Subject: Self-driving snail toy for cats

Hello,

We sell pet products online and want a rechargeable, snail-shaped toy that drives itself about the floor, for indoor cats that are alone during the day. It should dart, spin, turn away when it hits something, and wake when the cat pats it. Two feelers on its head should glow in different colours to show the mode. We expect to sell 60,000 a year.

It may be at most 80 mm long, 60 mm wide and 70 mm high, and weigh no more than 90 g, so that it ships in our small carton and a cat can bat it about. On a hard floor it should reach 0.6 m/s. One charge should give two hours of play, and a recharge should take no more than an hour. It must take the lead we already stock: 5 V, 1 A, with a 2.0 x 0.6 mm pin plug. Rooms range from 5 to 40 °C.

Returns hurt us most. The toy must survive a 0.8 m drop on to a hard floor, and mustn't switch itself on in the post or under a paw. A cat that pins it down mustn't damage the drive. If it is knocked over, it has to get going again unaided. Hair gets into everything, so the owner must be able to clean it out without tools. Cats will bite the feelers, and a pull of 30 N mustn't bring them out. Everything a cat can lick must be free of phthalates.

It will sell at about 30 dollars, so we need a landed cost of 9 dollars or less, packed. How and where you have it made is up to you.

Kind regards,
Product manager, pet range

## Design

**What the cat and the courier ask for**

The cases that size the toy are a hard start, a cat holding it still, a knock on to its back, a drop of 0.8 m and a 30 N pull on the feelers. I aim for 77 g, a weight of 0.76 N. At 60,000 a year moulds pay, and the cost aim favours pieces that serve both sides.

**A shell made of wheels**

| Choice | Taken | Rejected, and why |
|---|---|---|
| Layout | Body hung between two domed wheels that form the shell | Four-wheeled chassis under a shell: on its back, its wheels are in the air. Closed ball driven from inside: its outside turns, so it can't carry a fixed head |
| Motors | Side by side below the axle, pointing opposite ways | End to end on the axle: two 15 mm cans need 30 mm, and the body is 28.2 mm wide inside |
| Gearing | Three stages | Two stages of 6.6:1: a 60-tooth wheel, 10.35 mm from the axle, reaches out to 19.6 mm where the room ends at 18.2 |
| Wheel bearings | Plain bores | Ball bearings: the surface speed is only 0.05 m/s, so they add cost for nothing |

The wheels are parts of a 50 mm ball. Their rims stand 15 mm apart, with the 13 mm body band between them. The domes leave no flat side to lie on. Unequal wheel speeds steer the toy, so it needs no steering gear.

**Stopping the body from spinning**

The motors push back on the body. At the drive's limit of 4 mN m a wheel, that is 8 mN m, while gravity on the hanging body gives an estimated 3 at most. So a tail takes the reaction at a start, and the chest touches the floor after a hard stop.

The body's centre of mass must still lie below the axle, against the pull of the head. The motors, 9.4 g together, sit 10 mm below it. A keel weight wraps round them: about 205 mm² x 9.4 mm x 6.7 g/cm³ = 12.9 g of zinc. I estimate the body's centre at 5 mm below the axle, to be tested.

**Speed and torque from a small motor**

The axle is 23.7 mm above the floor, so a turn covers 149 mm. The brushed motor, 10 x 8 x 15 mm, runs at 14,000 rpm at its rated 0.1 mN m. With 9:28, 9:31 and 9:37 teeth of module 0.3 the ratio is 44.1:

- Speed: 14,000 / 44.1 = 318 rpm, or 0.79 m/s before losses in the electronics.
- Running torque: 0.1 x 44.1 x 0.88³ = 3.0 mN m.
- Unlimited stall: 0.55 x 44.1 x 0.88³ = 17 mN m, which would only spin the treads.

A 1.1 ohm shunt therefore limits each motor to 0.15 V / 1.1 ohm = 0.14 A, or 4 mN m at the wheel. A held motor then heats by 0.136² x 8 ohm = 0.15 W. The gears are still sized for the full stall: 17 mN m / 5.55 mm = 3 N on the last mesh. A wheel tooth there, 1.5 mm wide and 0.44 mm thick near its root, bends at 6 x 3 x 0.56 / (1.5 x 0.44²) = 35 MPa; acetal yields at about 60.

Grip is tight. At the limit the tail carries about 8 / 23 = 0.35 N, which leaves 0.41 N on the treads. They must push with 0.34 N, which needs friction of about 0.8. That is why the treads are soft.

Such small teeth need true centres. One frame carries the inner bores of both trains and a cover on each side the outer ones, each centre distance held to ±0.05 mm. The wheels have long teeth, to stay in mesh across that scatter. Acetal runs against nylon in every mesh.

**Wheels that come off for the hair**

Each wheel has a 1.3 mm ABS core under a 1.5 mm soft PVC skin. Two fingers in its socket click into pockets of a hexagonal hub, and a straight pull of an estimated 15 N takes it off. The rim runs 1 mm from the body and overlaps a side pod; a collar round the axle keeps hair from the bearing. Both wheels come from the same moulds.

**Feelers that bend and glow**

Both feelers are one soft, translucent piece, lit from below by a board with blue, red and green lamps. If one stalk takes all 30 N at its 2 mm end, the stress is 30 / 3.14 = 9.5 MPa; such TPU typically breaks above 30. A flange 2 mm thick, boxed in by the head above and below, holds the root: 30 / (2 x 7.2 x 2) = 1.0 MPa in shear.

**Supply, sensing and leads**

The lithium cell holds 0.2 Ah. At a mean of 0.1 A it lasts 2 hours. Both motors at rated torque draw 0.22 A, so at that load the toy must rest over half the time. Charging at 0.3 A takes 40 minutes plus the taper, at 1.5 C; the cell is rated for 2 C. Its thermistor guards charging at the ends of the temperature range. An accelerometer senses pats, bumps and falls, so there is no optical sensor to pay for.

The single button is at the rear, near flush with the band, and needs 3.5 N. Eleven wires in four leads end in plugs, and none crosses a turning joint.

**How the pieces are made**

| Piece | Count | Material | Process |
|---|---|---|---|
| Body halves | 2 | ABS | Injection moulding, opening along the axle |
| Button | 1 | ABS | Injection moulding |
| Antennae | 1 | TPU, Shore A 90 | Injection moulding, parted along the stalks |
| Wheel cores | 2 | ABS | Injection moulding |
| Wheel skins | 2 | PVC, Shore A 75 | Moulded over the core |
| Gear frame, two covers | 3 | Acetal | Injection moulding |
| Snap hubs, first gears, output gears | 2 each | Acetal | Injection moulding |
| Pinions, second gears | 2 each | PA6 | Injection moulding |
| Stub axles | 2 | Stainless steel 304 | Cold heading, knurling |
| Keel weight | 1 | Zinc | Die casting |
| Main and light boards | 1 each | FR4 | Etched and populated |
| Cell pad | 1 | Foam | Die cutting |

Moulding asks for draft. Button, charging socket and feelers leave the body at its seam, so the halves need no slides there. Two windows in each wheel core let the mould form the snap barbs in a straight pull; the skin fills them. Only the frame needs a slide, for the bay that holds the board and cell. Motors, cell, gear pins, switch, sockets, plugs and eight screws are bought.

**Assembly and service**

Motors, pins and gears go into the frame, and each cover closes its train with the axle, output gear and hub already on it. The board follows with its cell. The keel weight goes into the right body half, then this drive. Light board, antennae and button drop in and the leads are plugged. The left half closes with four screws, and the wheels snap on over their heads. To change the cell, pull the wheels, undo those screws, take off the left half, unplug the leads, lift out the drive and pull the board from its frame.

**Against the brief**

| Target | Verdict |
|---|---|
| 80 x 60 x 70 mm | Met: 62 x 50 x 59 standing, about 70 long at full nod |
| 90 g | 77 g aimed for; the pieces' masses are still to be summed |
| 0.6 m/s | 0.79 calculated before electrical losses; to be tested |
| Two hours' play | 2 h calculated with those rests, nothing in reserve; to be tested, and the cell enlarged if the mean is higher |
| One-hour charge | 40 minutes plus taper; to be tested |
| Stocked lead | Met: 2.0 x 0.6 mm socket, 5 V |
| 5 to 40 °C | To be tested |
| Darting, turning away, waking | Hardware provided; depends on the controller's program, to be tested |
| Glowing feelers | Three colours provided; brightness to be tested |
| 0.8 m drop | To be tested |
| No accidental switching | 3.5 N button, but a paw can press harder and knocks can wake the toy: the controller's program must ask for a long press and ignore knocks while off; to be tested in its carton and under a paw |
| Pinned down | 0.15 W a motor calculated; its temperature is to be tested, and the gears' load when a paw forces a wheel round to be worked out |
| Recovers when knocked over | To be tested |
| Cleaning without tools | Wheels pull off by hand; the 15 N is to be tested |
| 30 N on the feelers | 9.5 MPa calculated; hold and bites to be tested |
| No phthalates | Met for the PVC by its specified grade; ABS and TPU to be tested |
| 9 dollars landed | Not costed: pieces, moulds, assembly, packing and freight must be priced before release; plain bearings, shared left and right pieces, and brushed motors without encoders serve it |

Known weak spots:

- Knocked over backward, the toy can rest on tail, crest and one wheel. It must then thrash itself free by reversing its wheels; if it can't, crest and tail must be reshaped.
- A determined cat can pull a wheel off. This stays open: the buyer must be asked whether it may, or the snap barbs made to hold harder.
- On a dusty floor the treads may slip at the start, and since moves are timed, it then won't run straight. A larger shunt would soften the start.
- The gear centres need precision moulding.

design.py (build123d, millimetres) builds the pieces and their assembly, and ends with product, the parts list, where each made piece names the folder of its shop programs. Its other words: bodies: what moves as one, the first standing still; joins: how the copies of a body hold; joints: a tree, each at 0 in the pose drawn; stops: copies that meet at the end of a range; couples: gears, screws, belts and cables; followers: pushed along until they touch; rolls: how it runs on the floor; rocks: how it rocks; cables: drawn only; order: each copy with the way it comes from, and how far; show: about six seconds of the product at work; along: threaded on before the wire is fixed; yearly: how many are made in a year; spec: the ratings, loads, sizes and flows of such a product; drives: what moves each axis; tolerances: datums, sizes and fits that matter, by piece. Part 1 of 2:

FILE: design.py
"""Snail cat toy: a pendulum body with head and tail, hung between two driven shell wheels."""
import functools
import math

from build123d import *


# Pieces are drawn in the side view: x toward the tail, y up from the axle, z out from the seam to the left.

# Ball and wheels
BALL_R = 25
RIM_Z = 7.5  # inner face of a wheel
TREAD_R = 0.5
AXLE_HEIGHT = math.sqrt((BALL_R - TREAD_R) ** 2 - (RIM_Z + TREAD_R) ** 2) + TREAD_R
SKIN = 1.5
CORE_WALL = 1.3
CORE_R = BALL_R - SKIN
HOLLOW_R = CORE_R - CORE_WALL
CORE_FLAT_Z, CORE_GATE_AT, CORE_GATE_D = CORE_R - 0.15, (1.65, 0), 1.2  # a flat at the pole, on which the gate is cut off
KEY_COUNT, KEY_CIRCLE_R, KEY_D = 6, 16, 1.4  # the skin is keyed through the core
SPIRAL_CENTRE = (-1.2, 0)  # both wheels come from one mould
SPIRAL_START, SPIRAL_STEP = -45, 45
SPIRAL = (3.8, 4.0, 4.6, 5.4, 5.9, 6.3, 7.2, 7.9, 8.3, 8.7, 9.3, 10.2, 11.3, 12.4,
          13.2, 13.6, 14.0, 14.6, 15.8, 17.1, 17.7, 17.9, 18.3, 18.7, 19.0, 19.3)  # radius at each step
GROOVE_WIDTH, GROOVE_DEPTH = (2.0, 2.9), 0.4  # width at the start and at the end
TROUGH = ((-1.2, -0.25), (-0.8, 0.17), (-0.4, 0.7), (0, 1), (0.4, 0.7), (0.8, 0.17), (1.2, -0.25))  # shares of half the width and of the depth

# Body: each rib runs from a point of the seam (x, y) over the shoulder to a point of the flank (x, y)
BAND_HALF, HEAD_HALF = 6.5, 5.4
FLANK_R = 20.9
NECK_BLEND = 2
WALL, ROOM_HALF = 1.5, 5.3  # the wall at the seam, and the inside of the flank
DRAFT, LEAST_DRAFT = 1, 0.6
SHOULDER = ((0, 0), (0.005, 0.42), (0.18, 0.82), (0.6, 0.985), (1, 1))  # a rib's curve: share inward, share sideways


def polar(r, angle, about=(0, 0)):
    return about[0] + r * math.cos(math.radians(angle)), about[1] + r * math.sin(math.radians(angle))


BELLY = ((-20.2, -13.7, -17.4, -11.8), (-17.0, -17.4, -14.7, -15.1), (-13.2, -19.4, -11.7, -17.5), (-9.0, -20.3, -8.3, -19.2),
         (-4.5, -21.0, -4.3, -20.4), (0, -21.6, 0, -20.8), (4.5, -22.2, 4.4, -21.2), (9.0, -22.8, 8.0, -21.6), (13.5, -23.4, 10.8, -22.0))
TAIL = ((17.5, -23.6, 12.8, -22.1), (20.6, -23.6, 14.0, -21.7), (23.0, -23.6, 14.7, -21.0), (24.4, -23.2, 15.0, -20.2),
        (24.0, -21.7, 15.2, -19.1), (22.5, -19.8, 15.4, -17.7), (21.0, -17.9, 15.9, -16.0))
TAIL_ROOT = ((17.6, -23.4, 13.3, -21.0), (20.6, -21.8, 14.8, -19.2), (20.9, -18.6, 15.8, -16.4))  # the tail's tip is solid
CREST_START, CREST_STEP = -22, 15
CREST = (25, 25, 25, 25.1, 25.3, 25.4, 25.5, 25.45, 25.4, 25.3, 25.1, 25, 24.9, 24.7, 24.4, 24.2)  # radius of the seam over the back at each step
BACK = ((20.7, -15.5, 16.7, -13.8), (21.6, -12.8, 17.9, -11.0),
        *((*polar(r, CREST_START + k * CREST_STEP), *polar(FLANK_R, CREST_START + k * CREST_STEP)) for k, r in enumerate(CREST)))
BAND = (*BELLY[5:], *TAIL, *BACK, *BELLY[:5])
BAND_INSIDE = (*BELLY[5:], *TAIL_ROOT, *BACK, *BELLY[:5])
HEAD = ((-14.0, 0, -17.0, 1.0), (-15.5, 7.0, -18.0, 5.5), (-19.5, 10.4, -20.5, 7.0), (-23.2, 12.3, -23.8, 8.2), (-26.3, 13.9, -26.4, 9.4),
        (-29.4, 15.0, -28.9, 10.6), (-32.6, 15.6, -31.1, 11.2), (-35.0, 14.4, -32.7, 11.1), (-36.7, 11.7, -33.8, 10.2),
        (-37.3, 8.3, -34.0, 8.9), (-36.3, 5.1, -33.2, 7.7), (-33.4, 3.5, -31.1, 7.0), (-30.1, 2.7, -28.0, 6.2), (-27.6, 0.8, -25.2, 3.9),
        (-25.6, -2.0, -23.0, 0.2), (-24.0, -5.7, -21.2, -4.0), (-21.8, -9.6, -19.6, -7.0), (-18.0, -11.5, -17.8, -7.8), (-14.5, -7.5, -16.8, -5.0))
LIP_HEIGHT, LIP_INSET, LIP_PLAY = 0.7, 0.75, 0.12

# Side pods under the wheels
WHEEL_GAP = 0.9
POD_R, POD_Z, POD_WALL = HOLLOW_R - WHEEL_GAP, 15.3, 1.25
POD_FOOT_R, POD_MOUTH_R = 20.1, 19
POD_HOLE_D = 11.8  # passes over the hub, so that a half lifts off with the drive left whole
HAIR_COLLAR_R, HAIR_COLLAR_Z = 6.1, 16.5
GATE_PAD_AT, GATE_PAD_D = (-7.3, 0), 2

# Thread-forming screws 1.7 x 6 and their bosses
SCREW_D, SCREW_LENGTH, SCREW_HEAD_D, SCREW_HEAD_H = 1.7, 6, 3.2, 1.4
PILOT_D, CLEAR_D, BOSS_D = 1.35, 1.9, 3.6
BODY_SCREW_R, BODY_SCREW_ANGLES = 18.4, (74, 160, 212, 328)
BODY_SCREWS = [polar(BODY_SCREW_R, a) for a in BODY_SCREW_ANGLES]
KEEL_SCREWS = BODY_SCREWS[2:]
SCALLOP_D = 3.9
SEAT_D, SEAT_Z = 5.6, 4.8  # collars round the bosses, which centre the halves and hold the keel

# Antennae, in a frame that leans back with their root
ANTENNA_ROOT = Pos(-30.9, 15.3) * Rot(0, 0, -13) * Rot(-90, 0, 0)
STALK = ((0.1, 1.6, -0.9), (2.05, 7.5, 11.1), (9.0, 12, 21))
STALK_D, TIP_BALL_D = (2.6, 2.0), 3.7
PLUG_SIZE, PLUG_CROWN_R, PLUG_PROUD = (3.1, 7), 8, 0.2
FLANGE_X, FLANGE_WIDTH, FLANGE_TOP, FLANGE_T = (-2.7, 3.5), 7.2, -2.5, 2  # boxed in above and below, so that it can't fold under a pull; it fits one way round
LIGHT_BOARD_X, LIGHT_BOARD_WIDTH, LIGHT_BOARD_Z = (-2, 5.2), 7.2, -7.2
CUT_CORNER = 1.2  # at the front of flange and light board, where the nose narrows
RAIL_GRIP, RAIL_WALL = 0.6, 1  # the light board's side and rear edges slide into rails
WIRE_PEGS, WIRE_PEG_D, WIRE_PEG_Z = ((-25.1, 3.9), (-24.4, 6.4), (-21.8, 6)), 1.3, 2.2  # the light lead is woven between them
LIGHT_PADS, LIGHT_HOLE_D = [(3.9, 1.35 * k) for k in (1.5, 0.5, -0.5, -1.5)], 0.6

# Motor M20 and gear train
MOTOR_D, MOTOR_FLATS, MOTOR_LENGTH = 10, 8, 15
MOTOR_BOSS_D, SHAFT_D = 4, 1
TERMINALS = ((-3, -1.8), (3, -1.8))
MODULE, SHIFT, BACKLASH, CLOSER = 0.3, 0.5, 0.06, 0.02  # the centres are drawn closer, since the tooth force takes up the bores' play outward
PINION_FORM, WHEEL_FORM = (0.94, 1.5), (1.25, 1.35)  # addendum and dedendum in modules: the wheels' long teeth mesh from 0.04 under to 0.19 over their centres
PINION_TEETH, WHEEL_TEETH = 9, (28, 31, 37)
CENTRES = [MODULE * (PINION_TEETH + n) / 2 - CLOSER for n in WHEEL_TEETH]
RATIO = math.prod(n / PINION_TEETH for n in WHEEL_TEETH)
EFFICIENCY = 0.88 ** len(WHEEL_TEETH)
MOTOR_RATED, MOTOR_STALL, MOTOR_RPM = 0.0001, 0.00055, 14000  # N m, N m, and the speed at rated torque
RATED_AMPS, STALL_AMPS = 0.11, 0.46
TRIP_VOLTS, SENSE_OHMS = 0.15, 1.1  # the bridge chops each motor's current at 0.14 A: a held motor takes 0.15 W, and the treads keep their grip at the start
MOTOR_LIMIT = MOTOR_RATED + (MOTOR_STALL - MOTOR_RATED) * (TRIP_VOLTS / SENSE_OHMS - RATED_AMPS) / (STALL_AMPS - RATED_AMPS)
RATED_TORQUE, PEAK_TORQUE, STALL_TORQUE = (round(torque * RATIO * EFFICIENCY, 3) for torque in (MOTOR_RATED, MOTOR_LIMIT, MOTOR_STALL))
MOTOR_AT = (-5.6, -10)
FIRST_AT = polar(CENTRES[0], 98, MOTOR_AT)
REACH = math.hypot(*FIRST_AT)
SECOND_AT = polar(CENTRES[2], math.degrees(math.atan2(FIRST_AT[1], FIRST_AT[0]) - math.acos((REACH ** 2 + CENTRES[2] ** 2 - CENTRES[1] ** 2) / (2 * REACH * CENTRES[2]))))
STAGE_Z = ((7.3, 8.5), (9.1, 10.4), (11, 12.5))  # faces of the three wheels, which stay 0.3 apart when they float toward each other
GEAR_FLOAT, PINION_OVER = 0.15, 0.25  # end play each way, and how far a pinion stands over the wheel that it drives
WELL_R, WELL_D, WELL_DEPTH = (2.2, 2.5, 3.4), 1.7, 0.3  # each wheel's gate lies in a well
PIN_D, PIN_LENGTH, PIN_Z, PIN_PRESS = 0.8, 6, (5.9, 7.75), 0.01  # the pins are pressed lightly home in the frame, in seats deeper than they can float, and the cover bears their other ends
PIN_SPARE = 0.5  # room over the first pin in the cover, since ISO 2338 lets its length vary by 0.25; the second pin's hole goes through
RUN_PLAY, SLIP_PLAY, END_PLAY, LEAD_IN = 0.06, 0.1, 0.1, 0.3
PRESS, CAN_PRESS = 0.04, 0.09  # hub, output gear and pinion sit on knurls; the can is keyed by its flats and backed by a cover
BORE_BAND, SEAT_BAND, FACE_BAND, PLACE_ZONE = 0.035, 0.04, 0.06, 0.13  # the drive's mouldings: plus or minus on bores, on motor seats and hexagons, and on faces; the zone of each bore
CENTRE_BAND = 0.05  # plus or minus on each mesh's centre distance, gauged from bore to bore

# Gear frame and covers
BAY_Z, PLATE_Z = 5.4, 6.8
BASE_TOP, BASE_WALL, BASE_CORNER_X = -4.9, 1.2, 12
CASE_WALL, CASE_ROOM_Z, CASE_Z = 1, 12.9, 14
CASE_CIRCLES = (((0, 0), 6.25), (SECOND_AT, 5.3), (FIRST_AT, 4.9), (MOTOR_AT, 2.3), ((2.4, -5.6), 1))
COVER_SCREWS = ((-6.9, 10.1), (8.7, -3))
EAR_D, PILOT_SLOT, EAR_Z = 5.7, 0.3, (10.2, 11.2, 12.4)  # mouth of the pilot, its floor, the screw's seat
AXLE_BOSS_D, AXLE_BOSS_Z, INNER_BOSS_Z = 4.8, 14.8, 8.7
SLOT_RIBS, SLOT_RIB_WIDTH, SLOT_TOP, SLOT_PINCH = ((-9, 1), (-3, -1), (3, -1), (9, 1)), 3, -3.3, 0.04  # x, and the side of the main board that each rib presses on
KEY_X, KEY_WIDTH, KEY_TOP = 9, 1.7, -3.7  # enters a notch in the main board's lower edge
TROUGH_X, TROUGH_Y, TROUGH_HALF = (-15.3, -14.4), (-6.25, -5.4), 4.5  # outside and inside of the way for the left motor's lead
SPIGOT_D, SPIGOT_WALL = POD_HOLE_D - 2 * SLIP_PLAY, 0.9
CLOCK_AT, CLOCK_D = (-7.5, -7), 2

# Stub axle and snap hub
AXLE_D, AXLE_END_D, COLLAR_D, COLLAR_T = 3, 2.7, 4.2, 0.5  # in a fall the wheel's rim lands on the body before the axle yields
AXLE_Z, HUB_Z = (6.6, 19.5), (AXLE_BOSS_Z + GEAR_FLOAT, 20.6)  # the hub is pressed home on the axle's end, which leaves 0.3 of end play in the cover
HUB_FLATS, CATCH_Z, CATCH_ANGLE = 6, 16, 20
SOCKET_PLAY, SOCKET_D, SOCKET_Z, RIB_Z = 0.04, 9, 15.1, 17.8
FINGER_WIDTH, FINGER_T, SLIT, BARB = 2, (1.35, 0.9), 1, 0.5  # a finger tapers from root to tip
FINGER_PRESS = 0.04  # the fingers lie on the hub's flats from root to barb, and keep the wheel from leaning between its jaws
FINGER_R, SHUT_OFF = HUB_FLATS / 2 - FINGER_PRESS, 3  # a finger's inner face at its barb, and the angle at which the mould's steel shuts round the barb
BUFFER_D = 1.9

# Main board, cell, button and charging socket
BOARD_T, BOARD_Z, BOARD_R, BOARD_FRONT, BOARD_BOTTOM = 0.8, 1.7, 21.5, -18, -4.6
BOARD_POSTS, POST_D, POST_PIN_D, POST_HOLE_D = ((-7.5, 17.5), (18.6, 3.8)), 3.2, 1.6, 1.8
BOSS_NOTCH, LEAD_NOTCH, LEAD_NOTCH_ANGLE, WIRE_D = BOSS_D + 0.8, 3, 48, 0.6
CELL_SIZE, GUARD_SIZE, CELL_AT = (25, 17, 6), (2, 14, 3.4), (-2, 5.9)  # the pouch, and the protection board at its end; it is stuck inside a printed frame on the main board
PAD_SIZE, PAD_R = (20, 14, 0.5), 1.5
BUTTON_ANGLE, BUTTON_D, BUTTON_FLANGE_D, BUTTON_FLANGE_R = 28, 5, 6.5, (22.2, 23.1)
STROKE, BUTTON_FLOAT = 0.3, 0.3  # the button floats between plunger and seat, so that no tolerance holds the switch shut
BUTTON_SEAT_R = BUTTON_FLANGE_R[1] + BUTTON_FLOAT
SWITCH_R, SWITCH_WIDTH = (17.6, 21.1), 6
JACK_ANGLE, JACK_R, JACK_WIDTH, JACK_NOSE_D, JACK_MOUTH_R = -5, (15.9, 22.9), 4.6, 3.2, 24.6
BLADE_T, BLADE_STEP, BLADE_END_R = 1.1, 2.2, 20.6  # blades that back the charging socket and the switch
SOCKETS = {"light": (0.4, 12, 0, 4), "cell": (8, 11, 0, 3), "left motor": (-15, -1.2, 90, 2), "right motor": (12.9, -1.2, -90, 2)}  # x, y, turn, poles
SOCKET_HEIGHT, MATED_HEIGHT = 4.25, 6.3  # JST SH, top entry

# Leads: the points of each route, and the step from wire to wire at each of them
CELL_TERMINALS = [(CELL_AT[0] + CELL_SIZE[0] / 2 + GUARD_SIZE[0], y, -2.4) for y in (12.2, 11.4, 10.6)]
LEADS = {
    "left motor": (((-11.4, -7.7, -10.4), (-13.6, -5.2, -7), (-13.6, -5.05, -3), (-13.6, -5.05, 5), (-13.6, -5.3, 10), (-14.5, -2.9, 11.6)),
                   ((-0.4, 0, -0.7), (-0.7, 0, 0), (-0.7, 0, 0), (-0.7, 0, 0), (-0.8, -0.1, 0.3), (-0.4, 0.3, 0.6))),
    "right motor": (((9.2, -7.6, 12.4), (12.4, -3.8, 12.2)), ((2.1, -1.7, -1.2), (0.6, -0.9, -0.4))),
    "cell": (((15.3, 13.9, -1.5), (14.1, 15.6, 2.7), (14.2, 9.7, 6.1), (11.8, 7.2, 12.9)),
             ((-0.2, -1.3, -0.1), (0.3, -0.9, -0.3), (0.9, -0.4, -0.1), (0.9, -1.5, -0.6))),
    "light": (((-28.4, 5.4, 0), (-25.3, 5, 0), (-23.6, 5.5, 0), (-22.35, 6.95, 0), (-18.6, 10.2, 1.6), (-13.6, 11.9, 4.3), (-4.8, 12, 4.3), (-3.3, 12.1, 6.6), (-2.6, 12.3, 11.2)),
              ((0, 0, 1), (0, 0, 0.7), (0, 0, 0.7), (0, 0, 0.7), (-0.3, 0.3, 0.55), (0, 0.7, 0), (0, 0.7, 0), (0, 0.7, 0), (0.3, 0.7, -0.2))),
}

# Keel weight that keeps the body upright
KEEL_HALF, KEEL_DRAFT, KEEL_CORE_AT = 4.7, 2, (12.6, -16.8)
KEEL_CHAMFER, KEEL_GAP = 0.5, 0.25  # the chamfer clears the body's shoulder, the gap the gear frame
KEEL_RELIEF_AT = (0, -12)  # clears the gear frame's gate
KEEL_OUTLINE = ((-20.4, -6.6), (-18.6, -11.5), (-15.0, -15.9), (-10.9, -17.9), (0, -19.4), (12.8, -21.1), (17.1, -19.5), (18.0, -13.8), (21.3, -6.6))


def tan(angle):
    return math.tan(math.radians(angle))


def rim(radius, z):
    """The point at height z of a ball's section."""
    return math.sqrt(radius ** 2 - z ** 2), z


def turn(profile, at=(0, 0), mode=Mode.ADD):
    """Revolves a (radius, z) outline about the upright through at."""
    with BuildSketch(Plane((*at, 0), x_dir=(1, 0, 0), z_dir=(0, -1, 0))) as section:
        Polygon(*profile, align=None)
    return revolve(section.sketch, Axis((*at, 0), (0, 0, 1)), mode=mode)


def peg(at, d, root, tip, draft=0.0, mode=Mode.ADD, lead=0.0):
    """A round boss or hole of diameter d at its tip, which widens toward its root; lead is the length of a cone at the tip."""
    end = [(d / 2, tip - math.copysign(lead, tip - root)), (d / 2 - lead * tan(30), tip)] if lead else [(d / 2, tip)]
    return turn([(0, root), (d / 2 + abs(tip - root) * tan(draft), root), *end, (0, tip)], at, mode)


def bore(at, d, mouth, floor, lead=LEAD_IN, draft=0.0):
    """A hole with a lead-in at its mouth; with draft, d is its mean diameter."""
    lean = abs(floor - mouth) / 2 * tan(draft)
    step = math.copysign(lead, floor - mouth)
    return turn([(0, mouth), (d / 2 + lean + lead * tan(30), mouth), (d / 2 + lean, mouth + step), (d / 2 - lean, floor), (0, floor)], at, Mode.SUBTRACT)


def wrap(circles, more, z):
    """The outline of a band drawn round circles, anticlockwise, each larger by more."""
    ways = [math.degrees(math.atan2(b[1] - a[1], b[0] - a[0]) - math.acos((r - s) / math.dist(a, b))) for (a, r), (b, s) in zip(circles, circles[1:] + circles[:1])]
    with BuildSketch(Plane.XY.offset(z)) as outline:
        with BuildLine():
            for k, (centre, r) in enumerate(circles):
                following, s = circles[(k + 1) % len(circles)]
                CenterArc(centre, r + more, ways[k - 1], (ways[k] - ways[k - 1]) % 360)
                Line(polar(r + more, ways[k], centre), polar(s + more, ways[k], following))
        make_face()
    return outline.sketch


# ---------------------------------------------------------------- wheels

def spiral_groove():
    """The cutters of the shell's spiral, one for each step: a soft trough that runs out of the dome at both ends."""
    path = Edge.make_spline([(*polar(r, SPIRAL_START + k * SPIRAL_STEP, SPIRAL_CENTRE), 0) for k, r in enumerate(SPIRAL)], parameters=list(range(len(SPIRAL))))
    on_dome = lambda step: (p := Vector(path.geom_adaptor().Value(step))) + Vector(0, 0, math.sqrt(BALL_R ** 2 - p.length ** 2))
    last, sections = len(SPIRAL) - 1, []
    for step in (k / 6 for k in range(6 * last + 1)):
        centre, along = on_dome(step), on_dome(step + 0.01) - on_dome(step - 0.01)
        plane = Plane(centre, x_dir=centre.cross(along), z_dir=along)
        half = (GROOVE_WIDTH[0] + (GROOVE_WIDTH[1] - GROOVE_WIDTH[0]) * step / last) / 2
        lift = (GROOVE_DEPTH + 0.1) * (max(1 - step / 0.7, 0) ** 3 + max(1 - (last - step) / 0.7, 0) ** 3)
        points = [(f * half, lift - g * GROOVE_DEPTH) for f, g in TROUGH]
        lid = [points[-1], (points[-1][0], lift + 0.6), (points[0][0], lift + 0.6), points[0]]
        sections.append(plane * Wire([Edge.make_spline(points, parameters=list(range(len(points)))), *(Edge.make_line(a, b) for a, b in zip(lid, lid[1:]))]))
    return [Solid.make_loft(sections[k:k + 7]) for k in range(0, 6 * last, 6)]


def dome(outer, inner):
    """The section of a shell between two balls, from the rim to the pole."""
    with BuildSketch(Plane.XZ) as section:
        with BuildLine():
            RadiusArc(rim(outer, RIM_Z), (0, outer), -outer)
            Line((0, outer), (0, inner))
            RadiusArc((0, inner), rim(inner, RIM_Z), inner)
            Line(rim(inner, RIM_Z), rim(outer, RIM_Z))
        make_face()
        if outer == BALL_R:
            fillet(section.vertices().sort_by(Axis.X)[-1], TREAD_R)
    return section.sketch


def buffer():
    """A soft plug of the skin: it rests on the hub's end, and gives when the wheel is squeezed, until the rim lands on the body's flank."""
    r = BUFFER_D / 2
    with BuildPart() as plug:
        turn([(0, HUB_Z[1]), (r - 0.15, HUB_Z[1]), (r, HOLLOW_R - 0.2), (r - 0.1, CORE_R + 0.1), (0, CORE_R + 0.1)])
    return plug.part


def skin_keys():
    """Dovetail plugs by which the skin holds in the core, and the soft buffer at the pole."""
    with BuildPart() as keys:
        for k in range(KEY_COUNT):
            peg(polar(KEY_CIRCLE_R, 30 + k * 360 / KEY_COUNT), KEY_D, 12, 19, draft=4)
        add(buffer())
    return keys.part


def make_wheel_skin():
    with BuildPart() as skin:
        revolve(dome(BALL_R, HOLLOW_R), Axis.Z)
        add(spiral_groove(), mode=Mode.SUBTRACT)
        add(core_shell(), mode=Mode.SUBTRACT)
        add(buffer())
    return skin.part


def barb_windows():
    """A window through the core over each barb, by which the mould forms its catching face in a straight pull; the skin fills it."""
    inner = HUB_FLATS / 2 - BARB - 0.3
    with BuildPart() as window:
        for z in (CATCH_Z, BALL_R):
            lean, outer = (z - CATCH_Z) * tan(SHUT_OFF), FINGER_R + (z - CATCH_Z) * tan(LEAST_DRAFT)
            with BuildSketch(Plane.XY.offset(z)):
                with Locations((0, outer)):
                    Rectangle(FINGER_WIDTH + 2 * lean, outer - inner + lean, align=(Align.CENTER, Align.MAX))
        loft(ruled=True)
    return [window.part, Rot(0, 0, 180) * window.part]


def core_shell():
    with BuildPart() as shell:
        revolve(dome(CORE_R, HOLLOW_R), Axis.Z)
        add([skin_keys(), *barb_windows()], mode=Mode.SUBTRACT)
        split(bisect_by=Plane.XY.offset(CORE_FLAT_Z), keep=Keep.BOTTOM)
    return shell.part


def finger_profile():
    """A snap finger's section, from its root over the barb and up its back."""
    tip, catch, top = HUB_FLATS / 2 - BARB, CATCH_Z + 0.02, HOLLOW_R + 0.2
    inside = lambda z: FINGER_R + (z - CATCH_Z) * tan(LEAST_DRAFT)
    heel = catch + (FINGER_R - tip) * tan(CATCH_ANGLE)
    return [(inside(top), top), (inside(heel), heel), (tip, catch), (tip, catch - 0.2), (FINGER_R, SOCKET_Z), (FINGER_R + FINGER_T[1], SOCKET_Z), (inside(top) + FINGER_T[0], top)]


def make_wheel_core():
    flat, top = (HUB_FLATS + SOCKET_PLAY) / 2, HOLLOW_R + 0.2
    with BuildPart() as socket:
        # two stiff jaws take the hub's corners and carry the torque
        peg((0, 0), SOCKET_D, top, SOCKET_Z, DRAFT)
        for angle in (25, -25):
            with BuildSketch(Plane.XY.offset(top)):
                Rectangle(30, 1.05, rotation=angle)
            extrude(amount=RIB_Z - top, taper=DRAFT)
        with BuildSketch(Plane.XY.offset(SOCKET_Z)):
            RegularPolygon(flat, 6, major_radius=False)
        extrude(amount=top - SOCKET_Z, mode=Mode.SUBTRACT)
        with BuildSketch(Plane.XY.offset(SOCKET_Z)):
            Rectangle(FINGER_WIDTH + 2 * SLIT + 0.1, 2 * SOCKET_D)
        extrude(amount=top - SOCKET_Z, taper=LEAST_DRAFT, mode=Mode.SUBTRACT)
        with BuildSketch(Plane.XY.offset(SOCKET_Z)):
            RegularPolygon(flat + LEAD_IN * tan(30), 6, major_radius=False)
        extrude(amount=LEAD_IN + 0.1, taper=30, mode=Mode.SUBTRACT)
        # two fingers click into pockets of the hub. The wheel comes off for cleaning at a straight pull of about 15 N; a claw under one side of the rim only cocks it on the hub
        with BuildSketch(Plane.YZ):
            Polygon(*finger_profile(), align=None)
            mirror(about=Plane.YZ)
        extrude(amount=FINGER_WIDTH / 2, both=True)
        Sphere(HOLLOW_R + 0.3, mode=Mode.INTERSECT)
    with BuildPart() as core:
        add(core_shell())
        add(socket.part)
    return core.part


def make_snap_hub():
    flat = HUB_FLATS / 2
    floor, depth = flat - BARB - SLIP_PLAY, BARB + 2 * SLIP_PLAY
    with BuildPart() as hub:
        with BuildSketch(Plane.XY.offset(HUB_Z[0])):
            RegularPolygon(flat, 6, major_radius=False)
        extrude(amount=HUB_Z[1] - HUB_Z[0])
        chamfer(hub.edges().group_by(Axis.Z)[-1], LEAD_IN)
        # a pocket in each flat for the barbs; the corners run through, and keep the wheel square
        with BuildSketch(Plane.YZ):
            Polygon((floor, HUB_Z[0]), (floor + depth, HUB_Z[0]), (floor + depth, CATCH_Z + depth * tan(CATCH_ANGLE)), (floor, CATCH_Z), align=None)
        pocket = extrude(amount=FINGER_WIDTH / 2 + SLIP_PLAY, both=True, mode=Mode.PRIVATE)
        with PolarLocations(0, 6):
            add(pocket, mode=Mode.SUBTRACT)
        bore((0, 0), AXLE_END_D - PRESS, HUB_Z[0], AXLE_Z[1])
    return hub.part


def axle_profile():
    r, end, seat = AXLE_D / 2, AXLE_END_D / 2, STAGE_Z[2][1]
    return [(0, AXLE_Z[0]), (r - 0.2, AXLE_Z[0]), (r, AXLE_Z[0] + LEAD_IN), (r, seat), (COLLAR_D / 2, seat), (COLLAR_D / 2, seat + COLLAR_T), (r, seat + COLLAR_T),
            (r, AXLE_BOSS_Z), (end, AXLE_BOSS_Z + LEAD_IN), (end, AXLE_Z[1] - LEAD_IN), (end - 0.2, AXLE_Z[1]), (0, AXLE_Z[1])]


def make_stub_axle():
    with BuildPart() as axle:  # knurled under the output gear and under the hub
        turn(axle_profile())
    return axle.part


# ---------------------------------------------------------------- gears

def teeth(count, z):
    """Involute spur teeth of 20 degrees; the pinions are shifted out, and their wheels in and thinned by the backlash."""
    shift, thinned, (addendum, dedendum) = (SHIFT, 0, PINION_FORM) if count == PINION_TEETH else (-SHIFT, BACKLASH, WHEEL_FORM)
    pitch = MODULE * count / 2
    base, tip, root = pitch * math.cos(math.radians(20)), pitch + MODULE * (addendum + shift), pitch - MODULE * (dedendum - shift)
    involute = lambda r: math.tan(a := math.acos(min(base / r, 1))) - a
    half = lambda r: math.degrees((MODULE * (math.pi / 2 + 2 * shift * tan(20)) - thinned) / (2 * pitch) + involute(pitch) - involute(r))
    radii = [base + (tip - base) * f for f in (0, 0.15, 0.4, 0.7, 1)]
    with BuildSketch(Plane.XY.offset(z)) as outline:
        with BuildLine():
            for k in range(count):
                a, b = k * 360 / count, (k + 1) * 360 / count
                Spline([polar(r, a - half(r)) for r in radii])
                Line(polar(tip, a - half(tip)), polar(tip, a + half(tip)))
                Spline([polar(r, a + half(r)) for r in reversed(radii)])
                ThreePointArc(polar(base, a + half(base)), polar(root, (a + b) / 2), polar(base, b - half(base)))
        make_face()
    return outline.sketch


def make_pinion():
    low, high = STAGE_Z[0][0] - 0.4, STAGE_Z[0][1] + 0.6
    with BuildPart() as pinion:
        extrude(teeth(PINION_TEETH, low), high - low, dir=(0, 0, 1))
        bore((0, 0), SHAFT_D - PRESS, low, high)
    return pinion.part


def compound_gear(stage):
    low, high, top = *STAGE_Z[stage], STAGE_Z[stage + 1][1] + PINION_OVER
    with BuildPart() as gear:
        extrude(teeth(WHEEL_TEETH[stage], low), high - low, dir=(0, 0, 1))
        extrude(teeth(PINION_TEETH, high), top - high, dir=(0, 0, 1))
        bore((0, 0), PIN_D + RUN_PLAY, low, top)
        peg((WELL_R[stage], 0), WELL_D, low, low + WELL_DEPTH, 10, Mode.SUBTRACT)
    return gear.part


def make_first_gear():
    return compound_gear(0)


def make_second_gear():
    return compound_gear(1)


def make_output_gear():
    low, high = STAGE_Z[2]
    with BuildPart() as gear:
        extrude(teeth(WHEEL_TEETH[2], low), high - low, dir=(0, 0, 1))
        bore((0, 0), AXLE_D - PRESS, high, low)
        peg((WELL_R[2], 0), WELL_D, high, high - WELL_DEPTH, 10, Mode.SUBTRACT)
    return gear.part


def gear_places():
    """Where pinion, first, second and output gear stand, each turned into mesh with the one before."""
    spots, angle, places = (MOTOR_AT, FIRST_AT, SECOND_AT, (0, 0)), 0, [Pos(*MOTOR_AT)]
    for a, b, count in zip(spots, spots[1:], WHEEL_TEETH):
        line = math.degrees(math.atan2(b[1] - a[1], b[0] - a[0]))
        angle = line + 180 + 180 / count - (angle - line) * PINION_TEETH / count
        places.append(Pos(*b) * Rot(0, 0, angle))
    return places


# ---------------------------------------------------------------- gear case

def can_section(at, more, z):
    """The flattened can of an M20 motor."""
    with BuildSketch(Plane.XY.offset(z)) as section:
        with Locations(at):
            Circle(MOTOR_D / 2 + more)
            Rectangle(2 * MOTOR_D, MOTOR_FLATS + 2 * more, mode=Mode.INTERSECT)
    return section.sketch


def bay():
    """The room between the frame's plates, for the main board and the cell."""
    height = 40
    lean = height * tan(LEAST_DRAFT)
    with BuildPart() as room:
        with BuildSketch(Plane.YZ):
            Polygon((BASE_TOP, -BAY_Z), (BASE_TOP + height, -BAY_Z - lean), (BASE_TOP + height, BAY_Z + lean), (BASE_TOP, BAY_Z), align=None)
        extrude(amount=14, both=True)
    return room.part


def base_section(more):
    """The block round both motors."""
    x, y = -MOTOR_AT[0], MOTOR_AT[1]
    round_ends = (((-x, y), MOTOR_D / 2 + BASE_WALL), ((x, y), MOTOR_D / 2 + BASE_WALL), ((BASE_CORNER_X, BASE_TOP), 0.8), ((-BASE_CORNER_X, BASE_TOP), 0.8))
    bottom = y - MOTOR_FLATS / 2 - BASE_WALL - more
    with BuildSketch() as section:
        add(wrap(round_ends, more, 0))
        with Locations((0, bottom)):
            Rectangle(40, BASE_TOP + 0.2 + more - bottom, align=(Align.CENTER, Align.MIN), mode=Mode.INTERSECT)
    return section.sketch


def motor_pocket():
    """The can is gripped at its front, and located by its bearing boss."""
    with BuildPart() as pocket:
        loft([can_section(MOTOR_AT, more, z) for more, z in ((-CAN_PRESS / 2, BAY_Z), (-CAN_PRESS / 2, BAY_Z - 2.5), (0.04, BAY_Z - 3), (0.13, 0.5 - PLATE_Z), (0.3, -PLATE_Z))], ruled=True)
        peg(MOTOR_AT, MOTOR_BOSS_D + RUN_PLAY, BAY_Z, PLATE_Z)
    return pocket.part


def motor_notch():
    """The notch in a cover's skirt that backs the other side's motor."""
    with BuildPart() as notch:
        extrude(can_section((-MOTOR_AT[0], MOTOR_AT[1]), 0.3, PLATE_Z), MOTOR_LENGTH - BAY_Z - PLATE_Z + END_PLAY, dir=(0, 0, 1), taper=3)
    return notch.part


def make_gear_frame():
    half_turn = Rot(0, 180, 0)
    with BuildPart() as side:
        extrude(base_section(0), PLATE_Z, dir=(0, 0, 1), taper=LEAST_DRAFT)
        extrude(wrap(CASE_CIRCLES, CASE_WALL, BAY_Z), PLATE_Z - BAY_Z, dir=(0, 0, 1))
        for at in COVER_SCREWS:
            peg(at, BOSS_D + 1.4, BAY_Z, PLATE_Z)
            peg(at, BOSS_D, PLATE_Z, EAR_Z[1], LEAST_DRAFT)
            bore(at, PILOT_D, EAR_Z[1], BAY_Z, 0.5, LEAST_DRAFT)
        peg((0, 0), AXLE_D + 2.2, PLATE_Z, INNER_BOSS_Z, DRAFT)
        bore((0, 0), AXLE_D + RUN_PLAY, INNER_BOSS_Z, AXLE_Z[0] - 2 * GEAR_FLOAT)
        for at, (low, _), floor in zip((FIRST_AT, SECOND_AT), STAGE_Z, PIN_Z):
            peg(at, 2.4, PLATE_Z, low - GEAR_FLOAT, DRAFT)
            bore(at, PIN_D - PIN_PRESS, low - GEAR_FLOAT, floor, 0.15)
    with BuildPart() as frame:
        add([side.part, half_turn * side.part])
        add([motor_pocket(), half_turn * motor_pocket(), bay()], mode=Mode.SUBTRACT)
        # staggered ribs pinch the main board's lower edge, which stops on their feet, and a key sets it lengthwise
        root, seat = BASE_TOP - 0.1, BOARD_BOTTOM - SLIP_PLAY
        for x, way in SLOT_RIBS:
            face = BOARD_Z + BOARD_T / 2 + way * (BOARD_T / 2 - SLOT_PINCH)
            with BuildSketch(Plane.YZ.offset(x)):
                Polygon(*((y, face + way * z) for y, z in ((root, -BOARD_T), (seat, -BOARD_T), (seat, 0), (SLOT_TOP - 0.5, 0), (SLOT_TOP, LEAD_IN), (SLOT_TOP, 1.1), (root, 1.2))[::-way]), align=None)
            extrude(amount=SLOT_RIB_WIDTH / 2, both=True)
        with BuildSketch(Plane.XY.offset(BOARD_Z - 0.5)):
            with Locations((KEY_X, root)):
                Rectangle(KEY_WIDTH, KEY_TOP - root, align=(Align.CENTER, Align.MIN))
            chamfer(vertices().group_by(Axis.Y)[-1], LEAD_IN)
        extrude(amount=BOARD_T + 1)
        # a trough takes the left motor's lead past the keel weight; the main board's edge shuts it
        (outer, inner), (bottom, floor) = TROUGH_X, TROUGH_Y
        with BuildSketch():
            Polygon((outer, BASE_TOP), (outer, bottom), (-BASE_CORNER_X, bottom), (-BASE_CORNER_X, floor), (inner, floor), (inner, BASE_TOP), align=None)
        extrude(amount=TROUGH_HALF, both=True, taper=LEAST_DRAFT)
    return frame.part


def make_gear_cover():
    with BuildPart() as cover:
        extrude(wrap(CASE_CIRCLES, CASE_WALL, PLATE_Z), CASE_Z - PLATE_Z, dir=(0, 0, 1), taper=DRAFT)
        fillet(cover.edges().group_by(Axis.Z)[-1], 1.2)
        for at in COVER_SCREWS:
            peg(at, EAR_D, EAR_Z[0], EAR_Z[2], DRAFT)
        extrude(wrap(CASE_CIRCLES, 0, PLATE_Z), CASE_ROOM_Z - PLATE_Z, dir=(0, 0, 1), taper=DRAFT, mode=Mode.SUBTRACT)
        for at in COVER_SCREWS:  # each boss pilots the cover in a slot that points at the gear pins, so that pins and bosses go in together
            angle = math.degrees(math.atan2(SECOND_AT[1] - at[1], SECOND_AT[0] - at[0]))
            for more, depth, taper in ((0, EAR_Z[1] - EAR_Z[0], 0), (2 * LEAD_IN * tan(30), LEAD_IN + 0.1, 30)):
                with BuildSketch(Plane.XY.offset(EAR_Z[0])):
                    with Locations(at):
                        SlotCenterToCenter(PILOT_SLOT, BOSS_D + SLIP_PLAY + more, rotation=angle)
                extrude(amount=depth, taper=taper, mode=Mode.SUBTRACT)
            peg(at, CLEAR_D, EAR_Z[1], EAR_Z[2], mode=Mode.SUBTRACT)
        add(motor_notch(), mode=Mode.SUBTRACT)
        thrust = STAGE_Z[2][1] + COLLAR_T + GEAR_FLOAT
        peg((0, 0), AXLE_BOSS_D, CASE_Z, AXLE_BOSS_Z, 3)
        # a ring round the axle centres the drive in the body's pod
        r, end = SPIGOT_D / 2, POD_Z + LEAD_IN
        turn([(r - SPIGOT_WALL, CASE_Z - 0.2), (r, CASE_Z - 0.2), (r, end - LEAD_IN), (r - LEAD_IN * tan(30), end), (r - SPIGOT_WALL + 0.05, end)])
        peg((0, 0), COLLAR_D + 0.5, CASE_ROOM_Z, thrust, mode=Mode.SUBTRACT)
        bore((0, 0), AXLE_D + RUN_PLAY, thrust, AXLE_BOSS_Z)
        first_top = STAGE_Z[1][1] + PINION_OVER + GEAR_FLOAT
        peg(FIRST_AT, 2.8, CASE_ROOM_Z, first_top, DRAFT)
        bore(FIRST_AT, PIN_D + RUN_PLAY, first_top, PIN_Z[0] + PIN_LENGTH + PIN_SPARE)
        bore(SECOND_AT, PIN_D + RUN_PLAY, CASE_ROOM_Z, CASE_Z, 0.2)
        peg(CLOCK_AT, CLOCK_D - 0.1, CASE_Z, POD_Z - 0.1, 2)
    return cover.part


def make_keel_weight():
    with BuildPart() as keel:
        with BuildSketch():
            Polygon(*KEEL_OUTLINE, align=None)
        extrude(amount=KEEL_HALF, taper=KEEL_DRAFT)
        fillet([e for e in keel.edges() if 0.1 < e.center().Z < KEEL_HALF - 0.1], 1.5)
        chamfer(keel.edges().group_by(Axis.Z)[-1], KEEL_CHAMFER)
        loft([base_section(KEEL_GAP), Pos(0, 0, KEEL_HALF) * base_section(KEEL_GAP + KEEL_HALF * tan(KEEL_DRAFT))], ruled=True, mode=Mode.SUBTRACT)
        for at, d in (*((at, BOSS_D + 0.45) for at in KEEL_SCREWS), (KEEL_CORE_AT, 2), (KEEL_RELIEF_AT, 8)):
            peg(at, d, KEEL_HALF, 0, KEEL_DRAFT, Mode.SUBTRACT)
        mirror(about=Plane.XY)
    return keel.part


# ---------------------------------------------------------------- body

def contours(ribs, half, inset):
    """Closed level lines of a body half, from beyond the seam to the flank, for the face that lies inset under the skin."""
    crests, flanks, steps = [], [], [0]
    for before, rib, after in zip(ribs[-1:] + ribs[:-1], ribs, ribs[1:] + ribs[:1]):
        crest, flank = Vector(rib[:2]), Vector(rib[2:])
        inward = ((Vector(after[:2]) - crest).normalized() + (crest - Vector(before[:2])).normalized()).normalized().rotate(Axis.Z, 90)
        way = (flank - crest).normalized()
        step = inset / way.dot(inward)
        crests.append(crest + way * step)
        flanks.append(crest + way * max((flank - crest).length, step + 0.7))
        steps.append(steps[-1] + math.dist(rib[:2], after[:2]) + math.dist(rib[2:], after[2:]))
    shoulder = Edge.make_bezier(*((0.6 * f, g) for f, g in SHOULDER))
    levels = [(0, -k * shoulder.length / 12) for k in (3, 2, 1)] + [((p := shoulder @ (k / 12)).X / 0.6, p.Y) for k in range(13)]
    lines = []
    for f, g in levels:
        z = g * (half - inset)
        points = [c + (k - c) * f + (k - c).normalized() * (z * tan(1.5 * DRAFT) * (1 - f)) + Vector(0, 0, z) for c, k in zip(crests, flanks)]
        lines.append(Wire([Edge.make_spline(points, periodic=True, parameters=steps)]))
    return lines


def pod(radius, end, foot_r, scallop_d, scallop_z):
    """The side pod or its room: a piece of a ball, with a scallop at each screw."""
    foot = math.sqrt(radius ** 2 - foot_r ** 2)
    with BuildPart() as shape:
        with BuildSketch(Plane.XZ) as section:
            with BuildLine():
                Polyline(rim(radius, end), (0, end), (0, 4), (foot_r + (foot - 4) * tan(DRAFT), 4), (foot_r, foot))
                RadiusArc((foot_r, foot), rim(radius, end), -radius)
            make_face()
            fillet(section.vertices().group_by(Axis.Y)[-1].sort_by(Axis.X)[-1], radius - POD_R + 1.5 * POD_WALL)
        revolve(axis=Axis.Z)
        with BuildSketch(Plane.XY.offset(scallop_z)):
            for a in BODY_SCREW_ANGLES:
                with Locations(polar(BODY_SCREW_R + 3, a)):
                    SlotCenterToCenter(6, scallop_d, rotation=a)
        extrude(amount=end - scallop_z, taper=-DRAFT, mode=Mode.SUBTRACT)
    return shape.part


@functools.cache
def half_outside():
    with BuildPart() as outside:
        add(Solid.make_loft(contours(BAND, BAND_HALF, 0)))
        add(Solid.make_loft(contours(HEAD, HEAD_HALF, 0)))
        split(bisect_by=Plane.XY.offset(-1))
        band = max(outside.faces().filter_by(GeomType.BSPLINE), key=lambda f: f.area)
        fillet([e for e in band.edges() if e.center().X < -15 and -0.9 < e.center().Z < HEAD_HALF + 0.1], NECK_BLEND)
        split(bisect_by=Plane.XY)
        add(pod(POD_R, POD_Z, POD_FOOT_R, SCALLOP_D, BAND_HALF))
        turn([(HAIR_COLLAR_R, POD_Z), (HAIR_COLLAR_R + 1.1, POD_Z), (HAIR_COLLAR_R + 1, HAIR_COLLAR_Z), (HAIR_COLLAR_R + 0.1, HAIR_COLLAR_Z)])
        peg(GATE_PAD_AT, GATE_PAD_D, POD_Z, HAIR_COLLAR_Z, 3)
    return outside.part


def lip_outline(inset):
    """The seam's outline, drawn in by inset."""
    with BuildSketch() as outline:
        for ribs, half in ((BAND_INSIDE, BAND_HALF), (HEAD, HEAD_HALF)):
            add(Face(contours(ribs, half, inset)[3]))
    return outline.sketch


def radial(angle, r=0):
    """A place on a ray from the axle, with its z pointing outward."""
    return Rot(0, 0, angle) * Pos(r, 0, 0) * Rot(0, 90, 0)


def in_head(plane, offset):
    """A plane of the antennae's frame."""
    return Plane(ANTENNA_ROOT * plane.offset(offset).location)


@functools.cache
def half_room():
    """What is hollow in each half, less the ribs that both have."""
    seat, rail = FLANGE_TOP - FLANGE_T - RAIL_WALL, LIGHT_BOARD_Z - SLIP_PLAY - RAIL_WALL
    back, side, window = LIGHT_BOARD_X[1] + SLIP_PLAY + RAIL_WALL, LIGHT_BOARD_WIDTH / 2 - RAIL_GRIP, (PLUG_SIZE[0] + SLIP_PLAY) / 2
    with BuildPart() as ribs:
        for start, (front, rear), (low, high) in (
                (-1, (-6, -window), (seat, 1)), (-1, (window, FLANGE_X[1] + 1.3), (seat, 1)), (-1, (-window - 1, window + 1), (FLANGE_TOP - 1, 1)),  # the antennae's seat, open below for the light
                (side, (-6, back - 0.5), (rail + 0.1, FLANGE_TOP)),  # the rail for the light board's side
                (-1, (LIGHT_BOARD_X[1] - RAIL_GRIP, back), (rail, seat + 0.2))):  # the rail for its rear edge, which keeps it upright while the body is open
            with BuildSketch(in_head(Plane.XZ, start)):
                with Locations((front, low)):
                    Rectangle(rear - front, high - low, align=(Align.MIN, Align.MIN))
            extrude(amount=HEAD_HALF - start, taper=-LEAST_DRAFT)
    with BuildPart() as room:
        add(Solid.make_loft(contours(BAND_INSIDE, ROOM_HALF + WALL, WALL)))
        add(Solid.make_loft(contours(HEAD, HEAD_HALF, WALL)))
        add(pod(POD_R - POD_WALL, POD_Z - POD_WALL + 0.05, POD_MOUTH_R, SCALLOP_D + 2 * POD_WALL, ROOM_HALF))
        add(ribs.part, mode=Mode.SUBTRACT)
    return room.part


def openings(more=0.0):
    """The notches of the seam: for the antennae, the button and the charging socket."""
    with BuildPart() as cuts:
        with BuildSketch(Plane(ANTENNA_ROOT).offset(FLANGE_TOP - 0.05)):
            with Locations((0, 2)):
                SlotOverall(PLUG_SIZE[1] + 4 + SLIP_PLAY + more, PLUG_SIZE[0] + SLIP_PLAY + more, rotation=90)
        extrude(amount=4)
        for angle, d, start, end in ((BUTTON_ANGLE, BUTTON_D + 0.3, 22, 26), (BUTTON_ANGLE, BUTTON_FLANGE_D + 0.9, 21.5, BUTTON_SEAT_R), (JACK_ANGLE, JACK_NOSE_D + 0.5, 22, 26)):
            with BuildSketch(Plane(radial(angle, start))):
                with Locations((2, 0)):
                    SlotCenterToCenter(4, d + more)
            extrude(amount=end - start)
    return cuts.part


def cut_outline(xs, width):
    """The outline of the antennae's flange and of the light board, with the front corners cut off."""
    (front, back), half = xs, width / 2
    with BuildSketch() as outline:
        Polygon((front, CUT_CORNER - half), (front + CUT_CORNER, -half), (back, -half), (back, half), (front + CUT_CORNER, half), (front, half - CUT_CORNER), align=None)
    return outline.sketch


def head_slot(xs, width, low, height, mouth, lead):
    """A slot for the antennae's flange or the light board, with draft and a lead-in; mouth is where the ribs end at the seam."""
    front, back, floor = xs[0] - SLIP_PLAY, xs[1] + SLIP_PLAY, width / 2 + SLIP_PLAY
    with BuildPart() as slot:
        for z, cut, flare in ((mouth, 0, lead), (mouth + lead / tan(30), 0, 0), (floor - CUT_CORNER, 0, 0), (floor, CUT_CORNER, 0)):
            lean = (floor - z) * tan(LEAST_DRAFT)
            with BuildSketch(in_head(Plane.XZ, z)):
                with Locations((front + cut - lean, low + height / 2)):
                    Rectangle(back - front - cut + 2 * lean + flare, height + 2 * (lean + flare), align=(Align.MIN, Align.CENTER))
        loft(ruled=True)
    return slot.part


def rail_lead_in():
    """The chamfers at the mouth of the light board's side rail."""
    mouth, middle, half = LIGHT_BOARD_WIDTH / 2 - RAIL_GRIP, LIGHT_BOARD_Z + BOARD_T / 2, BOARD_T / 2 + SLIP_PLAY
    front, back = LIGHT_BOARD_X[0] + CUT_CORNER, LIGHT_BOARD_X[1] - RAIL_GRIP - SLIP_PLAY
    with BuildPart() as lead_in:
        with BuildSketch(in_head(Plane.YZ, front)):
            Polygon((0.1 - mouth, middle - half - LEAD_IN), (0.1 - mouth, middle + half + LEAD_IN), (-mouth - 0.4, middle + half), (-mouth - 0.4, middle - half), align=None)
        extrude(amount=back - front)
    return lead_in.part


def body_half(lip):
    """What both halves share; lip is the tongue (1) or the rebate (-1) of the seam."""
    with BuildPart() as half:
        add(half_outside())
        if lip > 0:
            extrude(lip_outline(LIP_INSET + LIP_PLAY), LIP_HEIGHT, dir=(0, 0, -1))
        add(half_room(), mode=Mode.SUBTRACT)
        if lip < 0:
            extrude(lip_outline(LIP_INSET), LIP_HEIGHT + 0.1, dir=(0, 0, 1), mode=Mode.SUBTRACT)
        add(openings(), mode=Mode.SUBTRACT)
        mouth = -LIP_HEIGHT if lip > 0 else LIP_HEIGHT + 0.1
        add(head_slot(FLANGE_X, FLANGE_WIDTH, FLANGE_TOP - FLANGE_T - SLIP_PLAY / 2, FLANGE_T + SLIP_PLAY, mouth, LEAD_IN), mode=Mode.SUBTRACT)
        add(head_slot(LIGHT_BOARD_X, LIGHT_BOARD_WIDTH, LIGHT_BOARD_Z - SLIP_PLAY, BOARD_T + 2 * SLIP_PLAY, mouth, 0.4), mode=Mode.SUBTRACT)
        add(rail_lead_in(), mode=Mode.SUBTRACT)
        bore((0, 0), POD_HOLE_D, POD_Z - POD_WALL, POD_Z)
    return half.part


def inside_pod(feature):
    """A boss or rib, trimmed where it runs into the pod's wall."""
    with BuildPart() as trimmed:
        add(feature)
        add(pod(POD_R - POD_WALL / 2, POD_Z - POD_WALL / 2, (POD_FOOT_R + POD_MOUTH_R) / 2, SCALLOP_D + POD_WALL, (BAND_HALF + ROOM_HALF) / 2) + Pos(0, 0, -1) * Solid.make_cylinder(23, 14, Plane.XY.offset(-7)), mode=Mode.INTERSECT)
    return trimmed.part


def make_left_half():
    with BuildPart() as sleeves:
        for at in BOARD_POSTS:
            peg(at, POST_D + 0.4, POD_Z, BOARD_Z + BOARD_T + 2 * END_PLAY, DRAFT)
            bore(at, POST_HOLE_D, BOARD_Z + BOARD_T + 2 * END_PLAY, POD_Z)
    with BuildPart() as half:
        add(body_half(-1))
        add(inside_pod(sleeves.part))
        for at in BODY_SCREWS:
            peg(at, SEAT_D, ROOM_HALF + 0.2, SEAT_Z, DRAFT)
            bore(at, BOSS_D + 2 * SLIP_PLAY, SEAT_Z, ROOM_HALF)
            peg(at, CLEAR_D, ROOM_HALF, BAND_HALF, mode=Mode.SUBTRACT)
        bore(CLOCK_AT, CLOCK_D + 0.2, POD_Z - POD_WALL, POD_Z)
    return half.part


def blade(angle, back):
    """A rib on a ray, stepped round the back of a part on the main board, that takes the push of plug or finger."""
    start, gap = back - BLADE_STEP, back - SLIP_PLAY
    with BuildPart() as rib:
        with BuildSketch(Plane.XY.offset(0.2)):
            with Locations((start, 0)):
                Rectangle(BLADE_END_R - start, BLADE_T, align=(Align.MIN, Align.CENTER))
        extrude(amount=POD_Z, taper=-LEAST_DRAFT)
        with BuildSketch(Plane.XZ):
            Polygon((gap - LEAD_IN, 0.2), (25, 0.2), (25, BOARD_Z + 0.15), (gap, BOARD_Z + 0.15), (gap, 0.7), align=None)
        extrude(amount=BLADE_T, both=True, mode=Mode.SUBTRACT)
    return rib.part.rotate(Axis.Z, angle)


def make_right_half():
    with BuildPart() as ribs:
        for at in BOARD_POSTS:
            peg(at, POST_D, POD_Z, -BOARD_Z, LEAST_DRAFT)
            peg(at, POST_PIN_D, -BOARD_Z, -4.4, lead=0.8)
        add([blade(JACK_ANGLE, JACK_R[0]), blade(BUTTON_ANGLE, SWITCH_R[0])])
    with BuildPart() as half:
        add(body_half(1))
        add(inside_pod(ribs.part))
        for at in WIRE_PEGS:
            peg(at, WIRE_PEG_D, HEAD_HALF - LEAD_IN, -WIRE_PEG_Z, LEAST_DRAFT, lead=0.4)
        for at in KEEL_SCREWS:
            peg(at, SEAT_D, ROOM_HALF + 0.2, SEAT_Z, DRAFT)
        for at in BODY_SCREWS:  # the bosses cross to the left flank
            peg(at, BOSS_D, ROOM_HALF + 0.2, -ROOM_HALF, LEAST_DRAFT, lead=LEAD_IN)
            bore(at, PILOT_D, -ROOM_HALF, SCREW_LENGTH - BAND_HALF + 0.8, 0.5, LEAST_DRAFT)
            peg(at, 1.7, BAND_HALF, 1.5, DRAFT, Mode.SUBTRACT)
        bore((-CLOCK_AT[0], CLOCK_AT[1]), CLOCK_D + 0.2, POD_Z - POD_WALL, POD_Z)
        mirror(about=Plane.XY, mode=Mode.REPLACE)
    return half.part

def make_antennae():
    with BuildPart() as antennae:
        with BuildSketch(Plane.XY.offset(FLANGE_TOP)):
            SlotOverall(PLUG_SIZE[1], PLUG_SIZE[0], rotation=90)
        extrude(amount=4)
        with Locations(Pos(0, 0, PLUG_PROUD - PLUG_CROWN_R) * Rot(0, 90, 0)):
            Cylinder(PLUG_CROWN_R, 10, mode=Mode.INTERSECT)
        extrude(Plane.XY.offset(FLANGE_TOP) * cut_outline(FLANGE_X, FLANGE_WIDTH), -FLANGE_T)
        for side in (1, -1):
            arc = Edge.make_three_point_arc(*((x, side * y, z) for x, y, z in STALK))
            rings = [Plane(arc @ t, x_dir=(arc % t).cross(arc.normal()), z_dir=arc % t) for t in (k / 8 for k in range(9))]
            add(Solid.make_loft([Wire.make_circle((STALK_D[0] + (STALK_D[1] - STALK_D[0]) * k / 8) / 2, ring) for k, ring in enumerate(rings)]))
            with Locations(rings[-1]):
                Sphere(TIP_BALL_D / 2)
    return antennae.part


def make_button():
    with BuildPart() as button:
        peg((0, 0), BUTTON_FLANGE_D, *BUTTON_FLANGE_R)
        peg((0, 0), BUTTON_D, BUTTON_FLANGE_R[1], BALL_R)
        fillet(button.edges().sort_by(Axis.Z)[-1], 0.6)
    return button.part


# ---------------------------------------------------------------- boards

def main_board_outline():
    with BuildSketch() as outline:
        Circle(BOARD_R)
        with Locations((BOARD_FRONT, BOARD_BOTTOM)):
            Rectangle(50, 50, align=(Align.MIN, Align.MIN), mode=Mode.INTERSECT)
        # notches round two screw bosses, the front one opened upward for the light lead, and one for the cell lead
        notches = ((BODY_SCREWS[0], BODY_SCREW_ANGLES[0], BOSS_NOTCH), (BODY_SCREWS[1], 180, BOSS_NOTCH), (BODY_SCREWS[1], 90, BOSS_NOTCH),
                   (polar(BOARD_R - 1, LEAD_NOTCH_ANGLE), LEAD_NOTCH_ANGLE, LEAD_NOTCH))
        for at, angle, width in notches:
            with Locations(polar(5, angle, at)):
                SlotCenterToCenter(10, width, rotation=angle, mode=Mode.SUBTRACT)
        with Locations((KEY_X, BOARD_BOTTOM)):
            RectangleRounded(KEY_WIDTH + 0.3, 2 * (KEY_TOP + 0.3 - BOARD_BOTTOM), 0.5, mode=Mode.SUBTRACT)
    return outline.sketch


def make_main_board():
    with BuildPart() as board:
        extrude(main_board_outline(), BOARD_T)
        for at in BOARD_POSTS:
            peg(at, POST_HOLE_D, 0, BOARD_T, mode=Mode.SUBTRACT)
    return board.part


def light_board_outline():
    return cut_outline(LIGHT_BOARD_X, LIGHT_BOARD_WIDTH)


def make_light_board():
    with BuildPart() as board:
        extrude(light_board_outline(), BOARD_T)
    return board.part


def make_cell_pad():
    with BuildPart() as pad:
        with BuildSketch():
            RectangleRounded(*PAD_SIZE[:2], PAD_R)
        extrude(amount=PAD_SIZE[2])
    return pad.part


# ---------------------------------------------------------------- bought parts

def make_motor_can():
    back = -MOTOR_LENGTH
    with BuildPart() as can:
        extrude(can_section((0, 0), 0, back), MOTOR_LENGTH, dir=(0, 0, 1))
        chamfer(can.edges().group_by(Axis.Z)[-1], LEAD_IN)
        peg((0, 0), MOTOR_BOSS_D, 0, 1)
        peg((0, 0), 3, back, back - 0.5)
        with Locations(*((x, y, back - 0.6) for x, y in TERMINALS)):
            Box(1.2, 0.3, 1.2)
        peg((0, 0), 6.4, back + 3.5, -1.5, mode=Mode.SUBTRACT)
        peg((0, 0), SHAFT_D + 0.04, back + 0.5, 1, mode=Mode.SUBTRACT)
    return can.part


def make_motor_rotor():
    with BuildPart() as rotor:
        peg((0, 0), SHAFT_D, 0.6 - MOTOR_LENGTH, 4)
        peg((0, 0), 6, 3.7 - MOTOR_LENGTH, -1.7)
    return rotor.part


def make_gear_pin():
    with BuildPart() as pin:
        peg((0, 0), PIN_D, 0, PIN_LENGTH)
        chamfer(pin.edges().filter_by(GeomType.CIRCLE), 0.1)
    return pin.part


def make_screw():
    r, head = SCREW_D / 2, SCREW_HEAD_D / 2
    with BuildPart() as screw:
        turn([(0, -SCREW_LENGTH), (0.15, -SCREW_LENGTH), (r, 0.8 * SCREW_D - SCREW_LENGTH), (r, 0), (head, 0), (head, 0.8), (1.1, SCREW_HEAD_H), (0, SCREW_HEAD_H)])
        with BuildSketch(Plane.XY.offset(SCREW_HEAD_H)):
            Rectangle(1.7, 0.4)
            Rectangle(0.4, 1.7)
        extrude(amount=-0.8, mode=Mode.SUBTRACT)
    return screw.part


def make_cell():
    with BuildPart() as cell:
        Box(*CELL_SIZE, align=(Align.CENTER, Align.CENTER, Align.MAX))
        fillet(cell.edges(), 1.2)
        with Locations((CELL_SIZE[0] / 2, 0, -CELL_SIZE[2] / 2)):
            Box(*GUARD_SIZE, align=(Align.MIN, Align.CENTER, Align.CENTER))
    return cell.part


def make_charging_socket():
    with BuildPart() as jack:  # takes a 2.0 x 0.6 DC plug
        with Locations((0, 0, JACK_R[0])):
            Box(2 * BOARD_Z, JACK_WIDTH, JACK_R[1] - JACK_R[0], align=(Align.CENTER, Align.CENTER, Align.MIN))
        peg((0, 0), JACK_NOSE_D, JACK_R[1], JACK_MOUTH_R)
        bore((0, 0), 2.1, JACK_MOUTH_R, JACK_R[0] + 1.5)
        peg((0, 0), 0.5, JACK_R[0] + 1.5, JACK_MOUTH_R - 1.5)
    return jack.part


def make_switch_body():
    with BuildPart() as switch:
        with Locations((0, 0, SWITCH_R[0])):
            Box(2 * BOARD_Z, SWITCH_WIDTH, SWITCH_R[1] - SWITCH_R[0], align=(Align.CENTER, Align.CENTER, Align.MIN))
        peg((0, 0), 2.06, SWITCH_R[1], SWITCH_R[1] - 2 - STROKE, mode=Mode.SUBTRACT)
    return switch.part


def make_switch_plunger():
    with BuildPart() as plunger:
        peg((0, 0), 2, SWITCH_R[1] - 2, BUTTON_FLANGE_R[0])
    return plunger.part


def make_socket(poles):
    with BuildPart() as socket:
        Box(poles + 2, 2.9, SOCKET_HEIGHT, align=(Align.CENTER, Align.CENTER, Align.MIN))
        with Locations((0, 0.2, 1.3)):
            Box(poles + 1, 1.7, SOCKET_HEIGHT, align=(Align.CENTER, Align.CENTER, Align.MIN), mode=Mode.SUBTRACT)
    return socket.part


def make_plug(poles):
    with BuildPart() as plug:
        with Locations((0, 0.2, 1.3)):
            Box(poles + 1 + PRESS, 1.7 + PRESS, SOCKET_HEIGHT - 1.3, align=(Align.CENTER, Align.CENTER, Align.MIN))
        with Locations((0, 0, SOCKET_HEIGHT)):
            Box(poles + 1 + PRESS, 2.8, MATED_HEIGHT - SOCKET_HEIGHT, align=(Align.CENTER, Align.CENTER, Align.MIN))
    return plug.part


# ---------------------------------------------------------------- the product

LEFT = Pos(0, 0, AXLE_HEIGHT) * Rot(90, 0, 0)
RIGHT = LEFT * Rot(0, 180, 0)
SIDES = (LEFT, RIGHT)


def socket_place(name):
    x, y, angle, _ = SOCKETS[name]
    return Pos(x, y, BOARD_Z + BOARD_T) * Rot(0, 0, angle)
